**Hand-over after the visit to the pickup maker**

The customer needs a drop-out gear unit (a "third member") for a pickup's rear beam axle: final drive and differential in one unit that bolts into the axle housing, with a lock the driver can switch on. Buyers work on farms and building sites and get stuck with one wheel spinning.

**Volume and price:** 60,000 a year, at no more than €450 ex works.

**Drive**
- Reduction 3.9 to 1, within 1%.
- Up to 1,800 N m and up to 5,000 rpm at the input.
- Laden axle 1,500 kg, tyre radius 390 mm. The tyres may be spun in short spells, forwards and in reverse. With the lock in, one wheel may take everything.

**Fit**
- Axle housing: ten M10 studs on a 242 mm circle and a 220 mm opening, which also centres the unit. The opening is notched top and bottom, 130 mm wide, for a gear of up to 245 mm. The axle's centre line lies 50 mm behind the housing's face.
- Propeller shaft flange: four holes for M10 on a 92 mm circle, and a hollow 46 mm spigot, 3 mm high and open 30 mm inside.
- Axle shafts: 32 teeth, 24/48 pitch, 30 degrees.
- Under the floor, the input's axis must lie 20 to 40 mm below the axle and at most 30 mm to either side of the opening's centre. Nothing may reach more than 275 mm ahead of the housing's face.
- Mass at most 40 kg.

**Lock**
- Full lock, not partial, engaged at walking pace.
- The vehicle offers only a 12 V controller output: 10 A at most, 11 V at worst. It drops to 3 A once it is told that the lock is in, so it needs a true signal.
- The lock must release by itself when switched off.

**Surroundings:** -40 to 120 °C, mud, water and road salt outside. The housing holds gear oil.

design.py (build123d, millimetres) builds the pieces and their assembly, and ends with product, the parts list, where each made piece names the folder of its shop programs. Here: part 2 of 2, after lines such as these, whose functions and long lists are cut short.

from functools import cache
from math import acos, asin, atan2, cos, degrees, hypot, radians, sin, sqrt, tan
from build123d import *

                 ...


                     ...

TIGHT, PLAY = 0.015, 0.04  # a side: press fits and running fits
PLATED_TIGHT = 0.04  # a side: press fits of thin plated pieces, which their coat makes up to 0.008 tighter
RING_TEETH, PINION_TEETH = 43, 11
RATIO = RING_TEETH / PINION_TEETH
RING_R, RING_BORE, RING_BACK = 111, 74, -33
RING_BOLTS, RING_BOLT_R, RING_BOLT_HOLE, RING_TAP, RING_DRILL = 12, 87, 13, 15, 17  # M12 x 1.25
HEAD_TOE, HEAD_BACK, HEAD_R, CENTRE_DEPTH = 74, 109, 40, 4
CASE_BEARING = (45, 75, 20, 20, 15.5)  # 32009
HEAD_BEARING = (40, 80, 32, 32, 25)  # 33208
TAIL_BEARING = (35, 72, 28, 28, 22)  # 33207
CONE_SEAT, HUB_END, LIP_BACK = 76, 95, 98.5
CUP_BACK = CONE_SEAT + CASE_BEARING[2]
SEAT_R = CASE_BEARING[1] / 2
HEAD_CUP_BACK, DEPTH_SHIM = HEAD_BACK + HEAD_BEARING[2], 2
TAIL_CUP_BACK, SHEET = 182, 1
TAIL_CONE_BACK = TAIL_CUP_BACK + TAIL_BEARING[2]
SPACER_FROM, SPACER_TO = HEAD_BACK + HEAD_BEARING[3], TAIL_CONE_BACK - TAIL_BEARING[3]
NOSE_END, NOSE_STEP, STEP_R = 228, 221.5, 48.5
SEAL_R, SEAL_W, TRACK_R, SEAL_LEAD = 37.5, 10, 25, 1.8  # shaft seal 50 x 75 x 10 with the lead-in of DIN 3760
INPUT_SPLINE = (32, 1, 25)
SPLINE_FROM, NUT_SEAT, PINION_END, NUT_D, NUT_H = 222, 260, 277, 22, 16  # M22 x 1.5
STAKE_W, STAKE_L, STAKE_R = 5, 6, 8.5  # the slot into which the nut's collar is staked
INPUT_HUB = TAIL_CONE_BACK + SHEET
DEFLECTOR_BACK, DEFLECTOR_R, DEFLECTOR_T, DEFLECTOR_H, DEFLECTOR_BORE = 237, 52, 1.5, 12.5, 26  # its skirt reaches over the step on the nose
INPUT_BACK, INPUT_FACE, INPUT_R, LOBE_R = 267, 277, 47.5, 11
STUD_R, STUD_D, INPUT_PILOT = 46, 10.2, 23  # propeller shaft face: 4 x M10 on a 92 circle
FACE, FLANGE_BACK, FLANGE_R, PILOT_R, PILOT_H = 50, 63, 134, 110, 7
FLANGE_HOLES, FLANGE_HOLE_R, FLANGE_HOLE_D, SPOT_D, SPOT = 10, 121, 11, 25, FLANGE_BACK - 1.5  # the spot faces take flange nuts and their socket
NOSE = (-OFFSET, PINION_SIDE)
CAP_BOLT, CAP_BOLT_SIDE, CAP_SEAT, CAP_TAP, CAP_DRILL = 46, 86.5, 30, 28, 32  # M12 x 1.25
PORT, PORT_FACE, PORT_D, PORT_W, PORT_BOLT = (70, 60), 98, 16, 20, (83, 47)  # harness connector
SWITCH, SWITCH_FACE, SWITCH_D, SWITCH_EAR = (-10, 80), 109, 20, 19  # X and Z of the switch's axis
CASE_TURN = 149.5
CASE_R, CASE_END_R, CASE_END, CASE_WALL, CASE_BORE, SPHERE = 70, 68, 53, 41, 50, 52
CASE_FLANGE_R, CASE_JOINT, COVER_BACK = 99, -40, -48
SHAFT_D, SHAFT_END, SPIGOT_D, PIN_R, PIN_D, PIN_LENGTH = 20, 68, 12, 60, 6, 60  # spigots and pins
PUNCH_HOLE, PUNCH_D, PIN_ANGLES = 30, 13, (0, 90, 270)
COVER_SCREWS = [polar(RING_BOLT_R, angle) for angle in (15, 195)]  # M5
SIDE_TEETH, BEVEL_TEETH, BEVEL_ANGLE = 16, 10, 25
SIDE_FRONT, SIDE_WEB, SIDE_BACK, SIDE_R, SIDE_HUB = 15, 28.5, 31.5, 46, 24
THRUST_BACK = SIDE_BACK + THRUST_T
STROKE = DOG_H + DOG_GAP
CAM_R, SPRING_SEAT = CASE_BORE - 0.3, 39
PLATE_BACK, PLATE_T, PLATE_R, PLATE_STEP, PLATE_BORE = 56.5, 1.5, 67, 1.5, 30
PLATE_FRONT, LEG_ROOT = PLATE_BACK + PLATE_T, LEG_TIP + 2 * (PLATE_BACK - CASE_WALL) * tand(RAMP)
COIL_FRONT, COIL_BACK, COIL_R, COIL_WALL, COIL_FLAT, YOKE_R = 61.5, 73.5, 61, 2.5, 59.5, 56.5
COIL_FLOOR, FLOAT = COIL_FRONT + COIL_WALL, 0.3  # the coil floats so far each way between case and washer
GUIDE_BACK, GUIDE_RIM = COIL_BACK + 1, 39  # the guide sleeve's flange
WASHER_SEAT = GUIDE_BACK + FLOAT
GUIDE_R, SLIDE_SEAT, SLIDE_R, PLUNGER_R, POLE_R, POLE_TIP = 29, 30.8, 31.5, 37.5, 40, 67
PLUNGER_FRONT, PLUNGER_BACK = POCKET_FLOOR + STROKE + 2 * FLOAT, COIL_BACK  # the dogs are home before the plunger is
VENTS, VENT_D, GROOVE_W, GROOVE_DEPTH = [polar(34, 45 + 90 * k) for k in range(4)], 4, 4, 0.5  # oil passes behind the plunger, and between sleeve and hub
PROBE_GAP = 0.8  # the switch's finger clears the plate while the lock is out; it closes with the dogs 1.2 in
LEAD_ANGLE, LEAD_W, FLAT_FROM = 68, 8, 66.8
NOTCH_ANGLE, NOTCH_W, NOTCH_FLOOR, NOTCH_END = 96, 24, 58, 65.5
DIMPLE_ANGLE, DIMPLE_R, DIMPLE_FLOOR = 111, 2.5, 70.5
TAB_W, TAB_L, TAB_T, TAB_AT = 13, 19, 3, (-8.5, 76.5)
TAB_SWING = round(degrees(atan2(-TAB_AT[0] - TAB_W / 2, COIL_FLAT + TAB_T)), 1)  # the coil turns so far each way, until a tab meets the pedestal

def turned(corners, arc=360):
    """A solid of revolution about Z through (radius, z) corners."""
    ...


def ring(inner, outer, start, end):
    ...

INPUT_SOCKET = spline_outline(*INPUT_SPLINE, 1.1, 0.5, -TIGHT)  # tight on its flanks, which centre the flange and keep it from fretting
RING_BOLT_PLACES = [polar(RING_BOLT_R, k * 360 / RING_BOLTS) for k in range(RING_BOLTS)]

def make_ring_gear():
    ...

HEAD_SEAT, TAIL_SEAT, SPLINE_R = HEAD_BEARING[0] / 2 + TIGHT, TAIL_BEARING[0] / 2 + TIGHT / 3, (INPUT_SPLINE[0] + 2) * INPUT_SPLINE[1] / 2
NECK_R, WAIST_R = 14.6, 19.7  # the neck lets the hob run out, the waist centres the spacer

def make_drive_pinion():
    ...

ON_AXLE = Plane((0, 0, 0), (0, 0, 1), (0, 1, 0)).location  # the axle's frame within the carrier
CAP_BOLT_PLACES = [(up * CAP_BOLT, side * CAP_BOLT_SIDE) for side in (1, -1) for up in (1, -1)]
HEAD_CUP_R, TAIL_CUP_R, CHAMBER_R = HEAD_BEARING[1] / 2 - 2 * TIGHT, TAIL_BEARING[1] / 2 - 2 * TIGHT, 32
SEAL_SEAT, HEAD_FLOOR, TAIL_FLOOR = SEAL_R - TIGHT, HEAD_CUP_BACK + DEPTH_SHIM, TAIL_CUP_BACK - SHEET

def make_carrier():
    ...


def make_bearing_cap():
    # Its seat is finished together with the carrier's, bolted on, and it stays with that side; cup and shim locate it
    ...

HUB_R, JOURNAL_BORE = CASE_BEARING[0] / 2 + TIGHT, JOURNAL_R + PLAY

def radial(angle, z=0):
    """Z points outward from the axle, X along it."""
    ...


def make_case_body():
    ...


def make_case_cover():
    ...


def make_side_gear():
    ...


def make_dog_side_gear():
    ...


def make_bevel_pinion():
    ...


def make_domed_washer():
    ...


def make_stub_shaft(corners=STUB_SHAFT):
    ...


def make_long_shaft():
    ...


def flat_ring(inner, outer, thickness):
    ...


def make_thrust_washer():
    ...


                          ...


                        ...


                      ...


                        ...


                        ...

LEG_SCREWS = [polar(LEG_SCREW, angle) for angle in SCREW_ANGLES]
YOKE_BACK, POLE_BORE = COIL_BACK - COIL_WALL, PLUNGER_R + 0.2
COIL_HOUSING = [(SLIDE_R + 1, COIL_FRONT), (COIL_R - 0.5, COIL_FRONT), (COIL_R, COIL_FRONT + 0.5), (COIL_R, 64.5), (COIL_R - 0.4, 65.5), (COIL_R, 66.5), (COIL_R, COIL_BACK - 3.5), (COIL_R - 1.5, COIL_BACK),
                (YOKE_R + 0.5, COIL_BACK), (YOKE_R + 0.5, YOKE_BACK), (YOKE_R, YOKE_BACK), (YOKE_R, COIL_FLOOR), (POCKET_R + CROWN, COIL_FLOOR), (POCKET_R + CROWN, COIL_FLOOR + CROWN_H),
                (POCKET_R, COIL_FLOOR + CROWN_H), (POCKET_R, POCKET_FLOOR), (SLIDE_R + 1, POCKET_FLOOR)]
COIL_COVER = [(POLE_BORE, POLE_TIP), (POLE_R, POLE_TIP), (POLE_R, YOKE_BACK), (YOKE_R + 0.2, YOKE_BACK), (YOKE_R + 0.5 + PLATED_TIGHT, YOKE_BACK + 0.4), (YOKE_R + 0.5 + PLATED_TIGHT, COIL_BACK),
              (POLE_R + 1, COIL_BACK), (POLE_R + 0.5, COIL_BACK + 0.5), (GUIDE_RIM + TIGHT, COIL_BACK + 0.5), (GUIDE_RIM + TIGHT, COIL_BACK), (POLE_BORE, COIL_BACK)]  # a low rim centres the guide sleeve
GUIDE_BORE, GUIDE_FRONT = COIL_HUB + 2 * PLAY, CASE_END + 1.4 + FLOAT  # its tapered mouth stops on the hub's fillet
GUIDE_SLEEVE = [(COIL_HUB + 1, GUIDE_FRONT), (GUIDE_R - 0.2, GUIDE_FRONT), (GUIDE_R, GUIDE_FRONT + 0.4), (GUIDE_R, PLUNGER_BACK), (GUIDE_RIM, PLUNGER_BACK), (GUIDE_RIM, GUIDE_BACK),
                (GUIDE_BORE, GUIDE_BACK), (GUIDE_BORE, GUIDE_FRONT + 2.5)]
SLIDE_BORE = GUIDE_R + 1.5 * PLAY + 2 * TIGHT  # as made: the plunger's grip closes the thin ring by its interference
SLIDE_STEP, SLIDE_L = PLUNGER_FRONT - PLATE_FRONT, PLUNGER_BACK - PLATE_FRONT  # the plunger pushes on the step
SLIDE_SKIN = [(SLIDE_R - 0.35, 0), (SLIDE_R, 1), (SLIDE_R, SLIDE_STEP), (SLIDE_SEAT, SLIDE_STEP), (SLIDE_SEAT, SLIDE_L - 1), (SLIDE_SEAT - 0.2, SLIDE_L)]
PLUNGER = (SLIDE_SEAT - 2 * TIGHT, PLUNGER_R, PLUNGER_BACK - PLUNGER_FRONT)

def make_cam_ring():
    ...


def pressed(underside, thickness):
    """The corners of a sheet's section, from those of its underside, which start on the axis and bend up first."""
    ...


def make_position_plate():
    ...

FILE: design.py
def make_coil_housing():
    with BuildPart() as housing:
        add(turned(COIL_HOUSING))
        with BuildSketch(Plane.XY.offset(FLAT_FROM)), GridLocations(0, 2 * COIL_FLAT + 10, 1, 2):  # flats for the stop tabs
            Rectangle(COIL_R, 10)
        extrude(amount=COIL_BACK - FLAT_FROM, mode=Mode.SUBTRACT)
        with BuildSketch(Plane.XY.offset(COIL_FLOOR)), PolarLocations(COIL_R, 1, LEAD_ANGLE):  # way out for the leads
            Rectangle(16, LEAD_W)
        extrude(amount=COIL_BACK - COIL_FRONT, mode=Mode.SUBTRACT)
        with BuildSketch(Plane.XY.offset(COIL_FRONT)), PolarLocations(NOTCH_FLOOR + 5, 1, NOTCH_ANGLE):  # notch in the rim beside the upper tab
            RectangleRounded(10, NOTCH_W, 3.2)
        extrude(amount=NOTCH_END - COIL_FRONT, mode=Mode.SUBTRACT)
        with Locations((*polar(COIL_R, DIMPLE_ANGLE), DIMPLE_FLOOR)):
            add(turned([(0, 0), (DIMPLE_R, 0, DIMPLE_R - 0.02), (DIMPLE_R, 5), (0, 5)]), mode=Mode.SUBTRACT)
    return housing.part


def make_guide_sleeve():
    with BuildPart() as sleeve:
        add(turned(GUIDE_SLEEVE))
        with BuildSketch(Plane.XY.offset(GUIDE_FRONT)):
            Rectangle(2 * (GUIDE_BORE + GROOVE_DEPTH), GROOVE_W)
            with Locations(*VENTS):
                Circle(VENT_D / 2)
        extrude(amount=GUIDE_BACK - GUIDE_FRONT, mode=Mode.SUBTRACT)
    return sleeve.part


def make_coil_cover(): return turned(COIL_COVER)
def make_slide_ring(): return turned([(SLIDE_BORE, 0), *SLIDE_SKIN, (SLIDE_BORE, SLIDE_L)])
def make_plunger(): return flat_ring(*PLUNGER)


def make_stop_tab():
    with BuildPart() as tab:
        with BuildSketch():
            RectangleRounded(TAB_W, TAB_L, 1.5)
        extrude(amount=TAB_T)
    return tab.part


# ---------------------------------------------------------------- input
BULGE = (SPACER_FROM + SPACER_TO) / 2
SPACER_R, SPACER_WALL = WAIST_R + 0.4, 2
INPUT_BORE = (INPUT_SPLINE[0] - 1) * INPUT_SPLINE[1] / 2
INPUT_OUTSIDE = [(TRACK_R - SEAL_LEAD, INPUT_HUB), (TRACK_R, INPUT_HUB + 4), (TRACK_R, DEFLECTOR_BACK - 5), (DEFLECTOR_BORE + PLATED_TIGHT, DEFLECTOR_BACK - 3), (DEFLECTOR_BORE + PLATED_TIGHT, DEFLECTOR_BACK),
                 (29.5, DEFLECTOR_BACK), (32, INPUT_BACK, 4), (38, INPUT_BACK)]
INPUT_INSIDE = [(INPUT_PILOT + 0.5, INPUT_FACE), (INPUT_PILOT, INPUT_FACE - 0.5), (INPUT_PILOT, NUT_SEAT, 1), (INPUT_BORE, NUT_SEAT), (INPUT_BORE, INPUT_HUB + 2.5), (SPLINE_R + 1, INPUT_HUB)]
STUD_PLACES = [polar(STUD_R, 90 * k) for k in range(4)]
DEFLECTOR = [(0, 0), (DEFLECTOR_R, 0, 4), (DEFLECTOR_R, DEFLECTOR_H)]
OIL_DISH, OIL_BORE = 3, 24  # dished clear of the bearing's cage
OIL_RING = [(0, -OIL_DISH), (27, -OIL_DISH, 2.5), (30, 0, 1.5), (TAIL_CUP_R - 0.2, 0)]


def spacer_section(spare, rise):
    """Bore and skin of the spacer with so much length to spare and its bulge so high."""
    bulge = [(0, -7), (rise, spare / 2 - 1.5), (rise, spare / 2 + 1.5), (0, spare + 7)]
    bore = [(SPACER_R, SPACER_FROM), *[(SPACER_R + r, BULGE + z) for r, z in bulge], (SPACER_R, SPACER_TO + spare)]
    return bore, [(r + SPACER_WALL, z) for r, z in bore[::-1]]


def make_spacer(spare=0, rise=3.5):
    bore, skin = spacer_section(spare, rise)
    return turned(bore + skin)


def input_plate(back, face):
    with BuildPart() as plate:
        with BuildSketch(Plane.XY.offset(back)) as lobes:
            Circle(INPUT_R)
            with Locations(*STUD_PLACES):
                Circle(LOBE_R)
            fillet([v for v in lobes.vertices() if abs(hypot(v.X, v.Y) - INPUT_R) < 0.01 and min(hypot(v.X - x, v.Y - y) for x, y in STUD_PLACES) < LOBE_R + 0.01], 12)
        extrude(amount=face - back)
        draft(plate.faces().filter_by(GeomType.CYLINDER), Plane.XY.offset(INPUT_FACE), -4)
    return plate.part


def make_input_flange():
    with BuildPart() as flange:
        add(input_plate(INPUT_BACK, INPUT_FACE))
        add(turned([(0, INPUT_HUB), *INPUT_OUTSIDE, (0, INPUT_FACE)]))
        add(turned([(0, INPUT_FACE), *INPUT_INSIDE, (0, INPUT_HUB)]), mode=Mode.SUBTRACT)
        with BuildSketch(Plane.XY.offset(INPUT_HUB)):
            Polygon(*INPUT_SOCKET, align=None)
        extrude(amount=NUT_SEAT - INPUT_HUB, mode=Mode.SUBTRACT)
        with Locations(Plane.XY.offset(INPUT_FACE)), Locations(*STUD_PLACES):
            Hole(STUD_D / 2, 11)
    return flange.part


def make_dust_deflector():
    with BuildPart() as cup:
        add(turned(pressed(DEFLECTOR, DEFLECTOR_T)))
        Hole(DEFLECTOR_BORE)
    return cup.part


def make_oil_ring():
    with BuildPart() as dish:
        add(turned(pressed(OIL_RING, SHEET)))
        Hole(OIL_BORE)
    return dish.part


# ---------------------------------------------------------------- bought parts
def race(size, z):
    """Radius of a cup's raceway, z from the cone's back."""
    bore, outside, width, _, cup = size
    return outside / 2 - 2 - (z - width + cup) * tand(14)


def make_cone(size):
    # Inner ring, rollers and cage as one solid
    bore, _, width, cone, cup = size
    r, first, last = bore / 2, 2.5, width - 3
    return turned([(r + 1.5, 0), (r + 8, 0), (r + 8, first), (race(size, first) - 0.04, first), (race(size, last) - 0.04, last), (race(size, last) - 2, last + 1.5), (race(size, last) - 3, last + 1.5),
                   (race(size, last) - 3, last - 1), (r + 4.8, last - 1), (r + 4.8, cone), (r + 0.5, cone), (r, cone - 0.5), (r, 1.5)])


def make_cup(size):
    _, outside, width, _, cup = size
    r = outside / 2
    return turned([(race(size, width - cup), width - cup), (r, width - cup), (r, width - 1), (r - 1, width), (race(size, width), width)])


def hexagon(flats, start, end):
    with BuildPart() as head:
        with BuildSketch(Plane.XY.offset(start)):
            RegularPolygon(flats / 2, 6, major_radius=False)
        extrude(amount=end - start)
        add(turned([(0, start), (flats, start), (flats, end - flats * 0.29), (flats / 2, end), (0, end)]), mode=Mode.INTERSECT)
    return head.part


def shank(d, length):
    return turned([(0, 0), (d / 2, 0), (d / 2, d / 10 - length), (d * 0.4, -length), (0, -length)])


def make_flange_bolt(length, high):
    with BuildPart() as bolt:
        add([shank(12, length), turned([(0, 0), (10.5, 0), (10.5, 1.5), (7, 3), (0, 3)]), hexagon(15, 2, high)])
        add(turned([(0, high - 1), (5, high - 1), (6, high), (0, high)]), mode=Mode.SUBTRACT)
    return bolt.part


def make_hex_bolt(d, length, flats, high):
    with BuildPart() as bolt:
        add([shank(d, length), hexagon(flats, 0, high)])
    return bolt.part


def make_socket_screw(d, length, head, key, top):
    with BuildPart() as screw:
        add([shank(d, length), turned(head)])
        with BuildSketch(Plane.XY.offset(top)):
            RegularPolygon(key / 2, 6, major_radius=False)
        extrude(amount=-1.5, mode=Mode.SUBTRACT)
    return screw.part


def make_stud():
    with BuildPart() as stud:
        add(turned([(0, 0), (STUD_D / 2 + 0.04, 0), (STUD_D / 2 + 0.04, 8), (5, 8.5), (5, 27.5), (3.8, 29), (0, 29)]))
        add(hexagon(14, 0, 6), rotation=(180, 0, 0))
    return stud.part


def make_pinion_nut():
    with BuildPart() as nut:
        add([turned([(0, 0), (21, 0), (21, 2.5), (15, 5), (0, 5)]), hexagon(30, 3, NUT_H - 5), ring(0, 12.2, NUT_H - 5, NUT_H)])
        Hole(NUT_D / 2)
        with Locations((NUT_D / 2 - 0.6, 0, NUT_H - 2)):  # where the collar is staked
            Box(3, STAKE_W - 0.1, 4)
        with Locations((NUT_D / 2 + 1, 0, NUT_H - 1.5)):
            Box(2.6, STAKE_W - 2.5, 3, mode=Mode.SUBTRACT)
    return nut.part


def make_oil_seal():
    return turned([(SEAL_R, 0), (SEAL_R, SEAL_W), (TRACK_R + 0.5, SEAL_W), (TRACK_R + 1.5, 6), (TRACK_R, 3.5), (TRACK_R, 3), (TRACK_R + 1.5, 1.5), (TRACK_R + 3.5, 1.5), (TRACK_R + 3.5, 7.5), (SEAL_R - 2, 7.5), (SEAL_R - 2, 0)])


def make_winding():
    start, end = COIL_FLOOR, YOKE_BACK - 0.1
    with BuildPart() as winding:
        add(ring(POLE_R + 0.2, YOKE_R - 0.2, start, end))
        with BuildSketch(Plane.XY.offset(start)), PolarLocations(YOKE_R + 2, 1, LEAD_ANGLE):  # grommet of the two leads
            Rectangle(7, LEAD_W - 0.3)
        extrude(amount=end - start)
    return winding.part


def socket(length, wide, deep):
    """The shroud of a sealed two-pin plug, open toward +Z, with its key ribs and catch."""
    with BuildPart() as shroud:
        with BuildSketch():
            RectangleRounded(wide, deep, 5)
            with Locations((-4, deep / 2), (4, deep / 2)):
                Rectangle(1.2, 3)
        extrude(amount=length)
        with BuildSketch(Plane.XY.offset(length)):
            RectangleRounded(wide - 2.6, deep - 2.6, 3.7)
            with GridLocations(5, 0, 2, 1):
                Rectangle(2.3, 0.8, mode=Mode.SUBTRACT)
        extrude(amount=-13, mode=Mode.SUBTRACT)
        with Locations((0, 0, length)):
            Box(9, 2, 12, mode=Mode.SUBTRACT)
        with Locations((0, deep / 2, length - 8)):
            Box(3, 3, 4)
    return shroud.part

def make_harness_connector():
    """Its origin is on the pad's face; the socket outside points along the axle, the one inside takes the coil's plug."""
    ear = (PORT_BOLT[0] - PORT[0], PORT_BOLT[1] - PORT[1])
    with BuildPart() as connector:
        add(turned([(0, -32), (PORT_D / 2 - 0.5, -32), (PORT_D / 2 - 0.05, -31), (PORT_D / 2 - 0.05, 0), (9.5, 0), (9.5, 3), (6, 3), (6, 8), (0, 8)]))
        with BuildSketch():
            SlotCenterPoint((ear[0] / 2, ear[1] / 2), ear, 13)
            with Locations(ear):
                Circle(3.3, mode=Mode.SUBTRACT)
        extrude(amount=3)
        add(Plane((0, -6, 9.5), (-1, 0, 0), (0, 1, 0)).location * socket(27, 17, 12))
        with BuildSketch(Plane.XY.offset(-32)):
            RectangleRounded(8, 12, 2)
        extrude(amount=-16)
        with BuildSketch(Plane.XZ):  # barb that holds the plug
            Polygon((3.5, -39), (4.6, -39), (4, -42), (3.5, -42), align=None)
        extrude(amount=1.5, both=True)
    return connector.part


def make_coil_plug():
    with BuildPart() as plug:
        with BuildSketch(Plane.XY.offset(-35)):
            RectangleRounded(11, 16, 3)
            with GridLocations(11, 9, 2, 2):
                Rectangle(3, 1.5)
        extrude(amount=-21)
        with BuildSketch(Plane.XY.offset(-35)):
            RectangleRounded(8.2, 12.2, 2)
        extrude(amount=-13, mode=Mode.SUBTRACT)
        with Locations((5, 0, -41.4)):
            Box(4, 3.4, 5, mode=Mode.SUBTRACT)
        with BuildSketch(Plane.XY.offset(-56)):
            RectangleRounded(8, 12, 2)
        extrude(amount=2, mode=Mode.SUBTRACT)
    return plug.part

def make_switch():
    """Its origin is on the pad's face, Z points out of the carrier and X toward the nose."""
    with BuildPart() as switch:
        add(turned([(2.55, -12), (SWITCH_D / 2 - 0.5, -12), (SWITCH_D / 2 - 0.05, -11), (SWITCH_D / 2 - 0.05, 0), (12, 0), (12, 4), (10, 4), (10, 11, 2), (6, 11), (6, 28, 1.5), (0, 28), (0, 0), (2.55, 0)]))
        with BuildSketch():
            SlotCenterPoint(((SWITCH_EAR + 6) / 2, 0), (SWITCH_EAR, 0), 13)
            with Locations((SWITCH_EAR, 0)):
                Circle(3.3, mode=Mode.SUBTRACT)
        extrude(amount=4)
        add(Plane((0, 10, 32), (-1, 0, 0), (0, 1, 0)).location * socket(21, 17, 14))
        with BuildSketch(Plane.YZ):
            Polygon((-5, 22), (-5, 28), (10, 37), (12, 37), (12, 26), (5, 22), align=None)
        extrude(amount=4, both=True)
        with BuildSketch(Plane.XZ.offset(-16)), GridLocations(8, 0, 2, 1), Locations((0, 39)):  # ribs for the plug's catch
            Rectangle(1.5, 3)
        extrude(amount=-15)
        Box(8.1, 6.1, 3 + STROKE, align=(Align.CENTER, Align.CENTER, Align.MAX), mode=Mode.SUBTRACT)
    return switch.part


def make_switch_probe():
    """Its finger lies behind the position plate's rim; the bevel lets the rim push it aside as the case goes in."""
    rim, crank = PLATE_BACK + PLATE_STEP - PROBE_GAP - SWITCH_FACE, -41
    with BuildPart() as probe:
        add(ring(0, 2.5, crank, 0))
        Box(8, 6, 3, align=(Align.CENTER, Align.CENTER, Align.MAX))
        with BuildSketch(Plane.XZ):
            Polygon((0, crank), (-9, crank), (-9, rim - 1.5), (-16.5, rim - 1.5), (-16.5, rim - 1.2), (-14.5, rim), (-11.5, rim), (-11.5, crank + 2.5), (0, crank + 2.5), align=None)
        extrude(amount=1.5, both=True)
    return probe.part


if __name__ == "__main__":
    FRAME = Plane((0, 0, FLANGE_R), (0, 0, 1), (1, 0, 0)).location  # the carrier stands on its flange's rim
    AXLE = FRAME * ON_AXLE
    CASE = AXLE * Rot(0, 0, CASE_TURN)
    INPUT = FRAME * Pos(*NOSE)
    PINION = INPUT * Rot(0, 0, CASE_TURN * RATIO - 3 * 360 / PINION_TEETH)
    COUPLING = PINION * Rot(0, 0, 5 * 360 / INPUT_SPLINE[0])
    CONNECTOR = FRAME * Pos(*PORT, PORT_FACE)
    SENSOR = FRAME * Plane((SWITCH[0], SWITCH_FACE, SWITCH[1]), (0, 0, 1), (0, 1, 0)).location
    FLIP, UP = Rot(180, 0, 0), lambda z: Pos(0, 0, z)
    SIDES = (Rot(0, 0, 0), FLIP)

    cap, cap_bolt, case_cone, case_cup, side_shim = make_bearing_cap(), make_flange_bolt(55, 12), make_cone(CASE_BEARING), make_cup(CASE_BEARING), make_side_shim()
    bevel_pinion, domed_washer, stub_shaft, thrust_washer, stop_tab = make_bevel_pinion(), make_domed_washer(), make_stub_shaft(), make_thrust_washer(), make_stop_tab()
    ring_bolt, small_bolt, stud, pin = make_flange_bolt(28, 9), make_hex_bolt(6, 12, 10, 4), make_stud(), ring(PIN_D / 2 - 1.2, PIN_D / 2 + 0.03, 0, PIN_LENGTH)
    cover_screw = make_socket_screw(5, 12, [(0, 0), (5.6, 0), (2.5, -3.1), (0, -3.1)], 3, 0)
    plate_screw = make_socket_screw(4, 8, [(0, 0), (3.8, 0), (3.8, 0.5), (2.2, 2.2, 2), (0, 2.2)], 2.5, 2.2)

    assembly = Compound(children=[
        FRAME * make_carrier(),  # Carrier-1
        *[FRAME * Rot(0, 0, turn) * cap for turn in (0, 180)],  # Bearing cap
        *[FRAME * Pos(x, y, -CAP_SEAT) * FLIP * Rot(0, 0, 15) * cap_bolt for x, y in CAP_BOLT_PLACES],  # Cap bolt
        *[AXLE * side * UP(CONE_SEAT) * case_cup for side in SIDES],  # Case bearing cup
        *[AXLE * side * UP(CUP_BACK) * side_shim for side in SIDES],  # Side shim
        INPUT * UP(HEAD_CUP_BACK) * make_pinion_shim(),  # Pinion shim-1
        INPUT * UP(HEAD_BACK) * make_cup(HEAD_BEARING),  # Head bearing cup-1
        INPUT * UP(TAIL_CUP_BACK - SHEET) * make_oil_ring(),  # Oil ring-1
        INPUT * UP(TAIL_CONE_BACK) * FLIP * make_cup(TAIL_BEARING),  # Tail bearing cup-1
        INPUT * UP(NOSE_END - SEAL_W) * make_oil_seal(),  # Oil seal-1
        PINION * make_drive_pinion(),  # Drive pinion-1
        PINION * UP(HEAD_BACK) * make_cone(HEAD_BEARING),  # Head bearing cone-1
        PINION * make_spacer(),  # Spacer-1
        PINION * UP(TAIL_CONE_BACK) * FLIP * make_cone(TAIL_BEARING),  # Tail bearing cone-1
        PINION * UP(TAIL_CONE_BACK) * make_oil_slinger(),  # Oil slinger-1
        COUPLING * make_input_flange(),  # Input flange-1
        COUPLING * UP(DEFLECTOR_BACK) * FLIP * make_dust_deflector(),  # Dust deflector-1
        *[COUPLING * Pos(x, y, INPUT_BACK) * stud for x, y in STUD_PLACES],  # Flange stud
        PINION * UP(NUT_SEAT) * make_pinion_nut(),  # Pinion nut-1
        CASE * make_ring_gear(),  # Ring gear-1
        CASE * make_case_body(),  # Case body-1
        CASE * make_case_cover(),  # Case cover-1
        *[CASE * Pos(x, y, COVER_BACK) * FLIP * ring_bolt for x, y in RING_BOLT_PLACES],  # Ring bolt with thread lock
        *[CASE * Pos(x, y, RING_BACK - 0.4) * cover_screw for x, y in COVER_SCREWS],  # Cover screw
        *[CASE * side * UP(CONE_SEAT) * case_cone for side in SIDES],  # Case bearing cone
        CASE * radial(0) * make_long_shaft(),  # Long shaft-1
        *[CASE * radial(angle) * stub_shaft for angle in PIN_ANGLES[1:]],  # Stub shaft
        *[CASE * Pos(*polar(PIN_R, angle), CASE_JOINT + 4) * pin for angle in PIN_ANGLES],  # Shaft pin
        *[CASE * radial(90 * k) * bevel_pinion for k in range(4)],  # Bevel pinion
        *[CASE * radial(90 * k) * domed_washer for k in range(4)],  # Domed washer
        CASE * FLIP * make_side_gear(),  # Side gear-1
        CASE * make_dog_side_gear(),  # Dog side gear-1
        *[CASE * side * UP(SIDE_BACK) * thrust_washer for side in SIDES],  # Thrust washer
        CASE * UP(THRUST_BACK) * make_thrust_collar(),  # Thrust collar-1
        CASE * UP(THRUST_BACK) * flat_ring(31, 35, SPRING_SEAT - THRUST_BACK),  # Return spring-1
        CASE * make_cam_ring(),  # Cam ring-1
        CASE * make_position_plate(),  # Position plate-1
        *[CASE * Pos(x, y, PLATE_FRONT) * plate_screw for x, y in LEG_SCREWS],  # Plate screw with thread lock
        CASE * UP(WASHER_SEAT) * make_coil_washer(),  # Coil washer-1
        AXLE * make_coil_housing(),  # Coil housing-1
        AXLE * make_winding(),  # Coil winding-1
        AXLE * make_coil_cover(),  # Coil cover-1
        AXLE * make_guide_sleeve(),  # Guide sleeve-1
        AXLE * UP(PLATE_FRONT) * make_slide_ring(),  # Slide ring-1
        AXLE * UP(PLUNGER_FRONT) * make_plunger(),  # Plunger-1
        *[AXLE * Pos(TAB_AT[0], up * COIL_FLAT, TAB_AT[1]) * Rot(-90 * up, 0, 0) * stop_tab for up in (1, -1)],  # Stop tab
        CONNECTOR * make_harness_connector(),  # Harness connector-1
        CONNECTOR * make_coil_plug(),  # Coil plug-1
        SENSOR * make_switch(),  # Position switch-1
        SENSOR * make_switch_probe(),  # Switch probe-1
        *[place * small_bolt for place in (FRAME * Pos(*PORT_BOLT, PORT_FACE + 3), SENSOR * Pos(SWITCH_EAR, 0, 4))],  # Connector bolt with thread lock
    ])

    def at(frame, *point): return list((frame * Pos(*point)).position)
    def way(frame, *point): return [round(b - a, 6) for a, b in zip(at(frame, 0, 0, 0), at(frame, *point))]
    def copies(name, count): return [f"{name}-{k + 1}" for k in range(count)]
    def made(name, material, finish, **more): return {name: {"folder": name.lower().replace(" ", "_"), "material": material, "finish": finish, **more}}
    def bought(name, what, finish, **more): return {name: {"bought": what, "finish": finish, **more}}
    def thread(male, d, pitch, start, end): return [{"male": male, "d": d, "pitch": pitch, "from": [0, 0, start], "to": [0, 0, end]}]
    def put(what, side, travel): return {"put": what if isinstance(what, list) else [what], "from": side, "travel": travel}
    def group(name, first, *steps): return {"group": name, "steps": [{"put": [first]}, *steps]}

    GEAR_STEEL, IRON, MILD, STRIP = "case-hardening steel 16MnCr5", "ductile iron", "mild steel S235", "steel DC01"
    PULL_SWITCH = "sealed pull switch 12 V 0.5 A, 3 mm travel, closes at 1.4 mm, with O-ring, 3 N return spring and two-pin socket"
    LOCK_SIDE, GEAR_SIDE, FRONT, REAR = [0, -1, 0], [0, 1, 0], [1, 0, 0], [-1, 0, 0]
    CENTRE = at(AXLE, 0, 0, 0)
    LEAD = [at(AXLE, *polar(YOKE_R + 5.5, LEAD_ANGLE), 67.5), at(AXLE, 27, 82, 63)]

    product = {
        "name": "Rear axle third member with electric differential lock",
        "yearly": 60000,
        "pieces": {
            **made("Carrier", IRON, "cast iron"),
            **made("Bearing cap", IRON, "cast iron"),  # painted in the iron's own dark grey
            **made("Drive pinion", GEAR_STEEL, "steel"),
            **made("Ring gear", GEAR_STEEL, "dark grey phosphated steel"),
            **made("Case body", IRON, "steel"),
            **made("Case cover", IRON, "steel"),
            **made("Side gear", GEAR_STEEL, "steel"),
            **made("Dog side gear", GEAR_STEEL, "steel"),
            **made("Bevel pinion", GEAR_STEEL, "steel"),
            **made("Domed washer", STRIP, "steel"),
            **made("Thrust washer", "spring steel", "steel"),
            **made("Thrust collar", "sintered steel", "steel"),
            **made("Long shaft", GEAR_STEEL, "dark grey phosphated steel"),
            **made("Stub shaft", GEAR_STEEL, "dark grey phosphated steel"),
            **made("Cam ring", GEAR_STEEL, "steel"),
            **made("Position plate", STRIP, "steel"),
            **made("Coil housing", MILD, "steel"),
            **made("Coil cover", MILD, "steel"),
            **made("Guide sleeve", "stainless steel 304", "stainless steel"),
            **made("Slide ring", "sintered bronze", "bronze"),
            **made("Plunger", "sintered steel", "steel"),  # soft iron powder without carbon
            **made("Stop tab", MILD, "steel"),
            **made("Coil washer", "spring steel", "steel"),
            **made("Side shim", "steel C45", "steel"),
            **made("Pinion shim", "steel C45", "steel"),
            **made("Oil ring", STRIP, "steel"),
            **made("Oil slinger", STRIP, "steel"),
            **made("Spacer", MILD, "steel", set=True),
            **made("Input flange", "steel C45", "black paint"),
            **made("Dust deflector", STRIP, "zinc steel"),
            **bought("Case bearing cone", "taper roller bearing 32009, cone", "steel", material="bearing steel 100Cr6"),  # open, as it runs in the oil bath of the sealed axle housing
            **bought("Case bearing cup", "taper roller bearing 32009, cup", "steel", material="bearing steel 100Cr6"),  # in the same oil bath; the axle shafts' seals are the housing's
            **bought("Head bearing cone", "taper roller bearing 33208, cone", "steel", material="bearing steel 100Cr6"),
            **bought("Head bearing cup", "taper roller bearing 33208, cup", "steel", material="bearing steel 100Cr6"),
            **bought("Tail bearing cone", "taper roller bearing 33207, cone", "steel", material="bearing steel 100Cr6"),
            **bought("Tail bearing cup", "taper roller bearing 33207, cup", "steel", material="bearing steel 100Cr6"),
            **bought("Oil seal", "radial shaft seal 50 x 75 x 10, low-temperature FKM (TR10 -40 C) on a steel case", "black rubber", material="rubber FKM", grams=45),
            **bought("Cap bolt", "hexagon flange bolt M12 x 1.25 x 55, class 12.9", "blackened steel", material="alloy steel 42CrMo4", threads=thread(True, 12, 1.25, -22, -55)),
            **bought("Flange stud", "hardened knurled press-in stud M10 x 1.25 x 29, class 12.9, 39 to 44 HRC, zinc flake", "zinc steel", material="alloy steel 42CrMo4"),
            **bought("Pinion nut", "flange nut with staking collar M22 x 1.5", "blackened steel", material="steel C45", threads=thread(False, NUT_D, 1.5, 0, NUT_H - 4)),
            **bought("Shaft pin", "spring pin ISO 8752 6 x 60", "blackened steel", material="spring steel"),
            **bought("Return spring", "crest-to-crest wave spring 70 x 62, free length 19, 2 N/mm", "steel", material="spring steel", grams=18),
            **bought("Coil winding", "potted solenoid coil 12 V 60 W at pull-in, 170 turns, 2.4 ohm, class H, with two leads", "black plastic", material="copper", grams=210),  # the vehicle's controller has the fuse and diode, and drops to 3 A once the switch closes
            **bought("Coil plug", "sealed two-pin plug 12 V 10 A", "#6fb1e0 plastic", material="PA6"),
            **bought("Harness connector", "two-pin bulkhead connector 12 V 10 A with O-ring", "#6fb1e0 plastic", material="PA6-GF30"),
            **bought("Position switch", PULL_SWITCH, "black plastic", material="PA6-GF30"),
            **bought("Switch probe", PULL_SWITCH, "steel", material="steel C45"),
            **bought("Ring bolt with thread lock", "ring gear flange bolt M12 x 1.25 x 28, class 12.9, precoated with thread lock", "blackened steel", material="alloy steel 42CrMo4", threads=thread(True, 12, 1.25, -3, -28)),
            **bought("Connector bolt with thread lock", "ISO4017 M6x12", "zinc steel"),
            **bought("Cover screw", "ISO10642 M5x12", "blackened steel"),  # trapped under the ring gear
            **bought("Plate screw with thread lock", "ISO7380 M4x8", "zinc flake steel"),
        },
        "bodies": {
            "frame": ["Carrier-1"],
            "coil": ["Coil housing-1", "Coil winding-1", "Coil cover-1", "Guide sleeve-1", *copies("Stop tab", 2)],  # it floats on the case's hub, and carries none of its load
            "pinion": ["Drive pinion-1", "Head bearing cone-1", "Spacer-1", "Tail bearing cone-1", "Oil slinger-1", "Input flange-1", "Dust deflector-1", "Pinion nut-1", *copies("Flange stud", 4)],
            "case": ["Case body-1", "Case cover-1", "Ring gear-1", "Long shaft-1", "Thrust collar-1", "Return spring-1", "Coil washer-1", *copies("Ring bolt with thread lock", RING_BOLTS), *copies("Cover screw", 2),
                     *copies("Case bearing cone", 2), *copies("Stub shaft", 2), *copies("Shaft pin", 3), *copies("Domed washer", 4), *copies("Thrust washer", 2)],  # these washers, the collar and the spring lie loose and may creep round
            "left gear": ["Side gear-1"],
            "right gear": ["Dog side gear-1"],
            **{f"bevel pinion {k + 1}": [f"Bevel pinion-{k + 1}"] for k in range(4)},
            "cam ring": ["Cam ring-1", "Position plate-1", *copies("Plate screw with thread lock", 3)],
            "plunger": ["Plunger-1", "Slide ring-1"],
            "probe": ["Switch probe-1"],
        },
        "joins": [
            *[[copy, "Carrier-1", "press"] for copy in ("Head bearing cup-1", "Tail bearing cup-1", "Oil seal-1")],
            *[[copy, "Drive pinion-1", "press"] for copy in ("Head bearing cone-1", "Tail bearing cone-1")],  # the tail cone only lightly: the nut must move it
            *[[copy, "Input flange-1", "press"] for copy in ("Dust deflector-1", *copies("Flange stud", 4))],
            *[[copy, "Case body-1", "press"] for copy in ("Ring gear-1", "Case bearing cone-1", *copies("Shaft pin", 3))],
            ["Input flange-1", "Drive pinion-1", "press"],
            ["Case bearing cone-2", "Case cover-1", "press"],
            ["Slide ring-1", "Plunger-1", "press"],
            ["Coil cover-1", "Coil housing-1", "press"],
            ["Guide sleeve-1", "Coil cover-1", "weld"],  # by laser; the pair is nickel plated afterwards
            *[[copy, "Coil housing-1", "weld"] for copy in copies("Stop tab", 2)],
            ["Pinion nut-1", "Drive pinion-1", "stake"],
            ["Coil plug-1", "Harness connector-1", "snap"],
        ],
        "joints": [
            {"name": "input", "type": "hinge", "on": "frame", "moves": "pinion", "at": at(INPUT, 0, 0, BULGE), "axis": FRONT},
            {"name": "case", "type": "hinge", "on": "frame", "moves": "case", "at": CENTRE, "axis": LOCK_SIDE},
            {"name": "left wheel", "type": "hinge", "on": "case", "moves": "left gear", "at": at(AXLE, 0, 0, -CASE_WALL), "axis": LOCK_SIDE},
            {"name": "right wheel", "type": "hinge", "on": "case", "moves": "right gear", "at": at(AXLE, 0, 0, CASE_WALL), "axis": LOCK_SIDE},
            *[{"name": f"bevel {k + 1}", "type": "hinge", "on": "case", "moves": f"bevel pinion {k + 1}", "at": at(CASE * radial(90 * k), 0, 0, 38), "axis": way(CASE * radial(90 * k), 0, 0, 1)} for k in range(4)],
            {"name": "coil", "type": "hinge", "on": "frame", "moves": "coil", "at": at(AXLE, 0, 0, COIL_FLOOR), "axis": LOCK_SIDE, "range": [-TAB_SWING, TAB_SWING]},
            {"name": "solenoid", "type": "slide", "on": "coil", "moves": "plunger", "at": at(AXLE, 0, 0, PLUNGER_FRONT), "axis": GEAR_SIDE, "range": [0, STROKE]},
            {"name": "lock", "type": "slide", "on": "case", "moves": "cam ring", "at": at(AXLE, 0, 0, CASE_WALL), "axis": GEAR_SIDE, "range": [0, STROKE]},
            {"name": "switch", "type": "slide", "on": "frame", "moves": "probe", "at": at(SENSOR, 0, 0, -6), "axis": GEAR_SIDE, "range": [0, STROKE]},
        ],
        "stops": [
            *[{"joint": "coil", "at": side * TAB_SWING, "between": [tab, "Carrier-1"]} for side, tab in zip((-1, 1), copies("Stop tab", 2))],
            {"joint": "solenoid", "at": 0, "between": ["Plunger-1", "Guide sleeve-1"]},
            {"joint": "lock", "at": 0, "between": ["Cam ring-1", "Case body-1"]},
            {"joint": "lock", "at": STROKE, "between": ["Cam ring-1", "Dog side gear-1"]},  # through the plate, this stops the plunger too
        ],
        "couples": [
            {"follows": "case", "drive": "input", "ratio": 1 / RATIO, "between": ["Ring gear-1", "Drive pinion-1"]},
            *[{"follows": f"bevel {k + 1}", "drive": "left wheel", "ratio": SIDE_TEETH / BEVEL_TEETH, "between": [f"Bevel pinion-{k + 1}", "Side gear-1"]} for k in range(4)],
            {"follows": "right wheel", "drive": "bevel 1", "ratio": -BEVEL_TEETH / SIDE_TEETH, "between": ["Dog side gear-1", "Bevel pinion-1"]},
        ],
        "followers": [
            {"joint": "lock", "between": ["Position plate-1", "Slide ring-1"], "toward": -1},
            {"joint": "switch", "between": ["Switch probe-1", "Position plate-1"], "toward": -1},
        ],
        "springs": [{"copy": "Return spring-1", "from": ["case", at(AXLE, 0, 0, THRUST_BACK)], "to": ["cam ring", at(AXLE, 0, 0, SPRING_SEAT)]}],
        "cables": [
            {"d": 5.5, "finish": "dark grey rubber", "through": [["coil", LEAD[0], [0.1, 0, 1]], ["frame", LEAD[1], [0.6, 0.3, 0.6]]]},
            *[{"d": 1.8, "finish": colour, "through": [["coil", LEAD[0], [0.1, 0, 1]], ["frame", LEAD[1], [0.6, 0.3, 0.6]], ["frame", at(CONNECTOR, 0, pin_side, -54), FRONT]]}
              for colour, pin_side in (("#2f6fe0 plastic", -2.5), ("black plastic", 2.5))],
        ],
        "order": [
            group("plunger", "Slide ring-1", put("Plunger-1", LOCK_SIDE, 10)),
            group("coil back", "Coil cover-1", put("Guide sleeve-1", LOCK_SIDE, 25)),
            group("coil", "Coil housing-1", put("Stop tab-1", [0, 0, 1], 10), put("Stop tab-2", [0, 0, -1], 10), put("Coil winding-1", LOCK_SIDE, 30), put("@plunger", LOCK_SIDE, 35), put("@coil back", LOCK_SIDE, 40)),
            *[group(f"bevel {k + 1}", f"Bevel pinion-{k + 1}", put(f"Domed washer-{k + 1}", way(CASE * radial(90 * k), 0, 0, 1), 10)) for k in range(4)],

            group("differential", "Case body-1",
                  put("Cam ring-1", GEAR_SIDE, 105), put("Position plate-1", LOCK_SIDE, 45), put(copies("Plate screw with thread lock", 3), LOCK_SIDE, 50),
                  put("Thrust collar-1", GEAR_SIDE, 95), put("Return spring-1", GEAR_SIDE, 95), put("Thrust washer-1", GEAR_SIDE, 90), put("Dog side gear-1", GEAR_SIDE, 100),
                  *[{"put": [f"@bevel {k + 1}"], "path": [way(CASE * radial(90 * k), -10, 0, -3), [0, 75, 0]]} for k in range(4)],
                  put("Long shaft-1", way(CASE, 1, 0, 0), 145), put("Stub shaft-1", way(CASE, 0, 1, 0), 75), put("Stub shaft-2", way(CASE, 0, -1, 0), 75), put(copies("Shaft pin", 3), GEAR_SIDE, 70),
                  put("Side gear-1", GEAR_SIDE, 35), put("Thrust washer-2", GEAR_SIDE, 25), put("Case cover-1", GEAR_SIDE, 25), put(copies("Cover screw", 2), LOCK_SIDE, 20),
                  put("Ring gear-1", LOCK_SIDE, 135), put(copies("Ring bolt with thread lock", RING_BOLTS), GEAR_SIDE, 30),
                  put("@coil", LOCK_SIDE, 50), put("Coil washer-1", LOCK_SIDE, 25), put("Case bearing cone-1", LOCK_SIDE, 25), put("Case bearing cone-2", GEAR_SIDE, 25),
                  put("Case bearing cup-1", LOCK_SIDE, 20), put("Case bearing cup-2", GEAR_SIDE, 20)),
            group("pinion", "Drive pinion-1", put("Head bearing cone-1", FRONT, 170), put("Spacer-1", FRONT, 140)),
            group("flange", "Input flange-1", put(copies("Flange stud", 4), REAR, 90), put("Dust deflector-1", REAR, 30)),
            {"put": ["Carrier-1"]},
            put("Pinion shim-1", REAR, 150), put("Head bearing cup-1", REAR, 150), put("Oil ring-1", FRONT, 55), put("Tail bearing cup-1", FRONT, 55),
            put("@pinion", REAR, 280), put("Tail bearing cone-1", FRONT, 95), put("Oil slinger-1", FRONT, 70), put("Oil seal-1", FRONT, 60), put("@flange", FRONT, 70), put("Pinion nut-1", FRONT, 50),

            {"put": ["Position switch-1", "Switch probe-1"], "path": [[0, -14, 0], [7, 0, 0], [0, -70, 0]]}, put("Connector bolt with thread lock-2", LOCK_SIDE, 20),
            put("Harness connector-1", FRONT, 60), put("Connector bolt with thread lock-1", FRONT, 30),
            {"put": ["@differential"], "turn": {"at": at(AXLE, 0, -120, 0), "axis": LOCK_SIDE, "angle": 9}, "from": REAR, "travel": 130},  # it rolls into mesh
            put(copies("Side shim", 2), REAR, 120), put(copies("Bearing cap", 2), REAR, 120), put(copies("Cap bolt", 4), REAR, 60),
            {"put": ["Coil plug-1"], "path": [[-15, 0, 0], [0, 0, 70]]},
        ],
        "show": [
            {"move": {"input": 360 * RATIO / 2}, "seconds": 2, "steady": True},
            {"move": {"input": 360 * RATIO * 3 / 4, "left wheel": 180}, "seconds": 1.5, "steady": True},
            {"move": {"solenoid": STROKE}, "seconds": 0.5},
            {"move": {"input": 360 * RATIO * 5 / 4}, "seconds": 2, "steady": True},
            {"move": {"solenoid": 0}, "seconds": 0.5},
        ],
        "tolerances": {
            "Carrier": {"features": [*[{"at": [*NOSE, z], "size": "JS7", "position": 0.04} for z in (HEAD_FLOOR - 10, TAIL_FLOOR + 10)],
                                     *[{"at": [0, side * (CUP_BACK - 8), SEAT_R], "size": "JS7", "position": 0.05} for side in (1, -1)]]},
            "Bearing cap": {"features": [{"at": [0, CUP_BACK - 8, -SEAT_R], "size": "JS7"}]},
            "together": [["Carrier", "Bearing cap"]],
            "Case body": {"features": [{"at": [HUB_R, 0, HUB_END - 10], "size": "js6"}, {"at": [RING_BORE + 2 * TIGHT, 0, RING_BACK + 7], "size": "js6"}]},
            "Case cover": {"features": [{"at": [HUB_R, 0, 10 - HUB_END], "size": "js6"}]},
            "Coil housing": {"features": [{"at": [YOKE_R + 0.5, 0, COIL_BACK - 1], "size": "JS7"}]},
            "Coil cover": {"features": [{"at": [YOKE_R + 0.5 + PLATED_TIGHT, 0, COIL_BACK - 1], "size": "js7"}]},
        },
        "spec": {
            "grams": 36000, "volts": 12, "watts": 60, "use": "vehicle", "celsius": [-40, 120], "rpm": 5000,
            "loads": [{"joint": "input", "newton_metres": 1800}],  # first gear; in low range the tyres slip before the pinion takes more
            "work": [{"drive": "input", "by": "motor", "out": "case", "travel": 360 / RATIO, "newtons": 5700000, "rated": 1800000},  # what spins the tyres of a laden axle: 1500 kg on a radius of 390
                     {"drive": "solenoid", "by": "motor", "out": "lock", "travel": STROKE, "rated": 37}],  # the coil's least pull, at 11 V and 120 C
            "mates": [["Carrier-1", f"PCD {2 * FLANGE_HOLE_R}"], ["Input flange-1", f"PCD {2 * STUD_R}"]],
        },
        "stands": False, "mounted": ["Carrier-1"], "part_of": "rear axle of a pickup",
    }
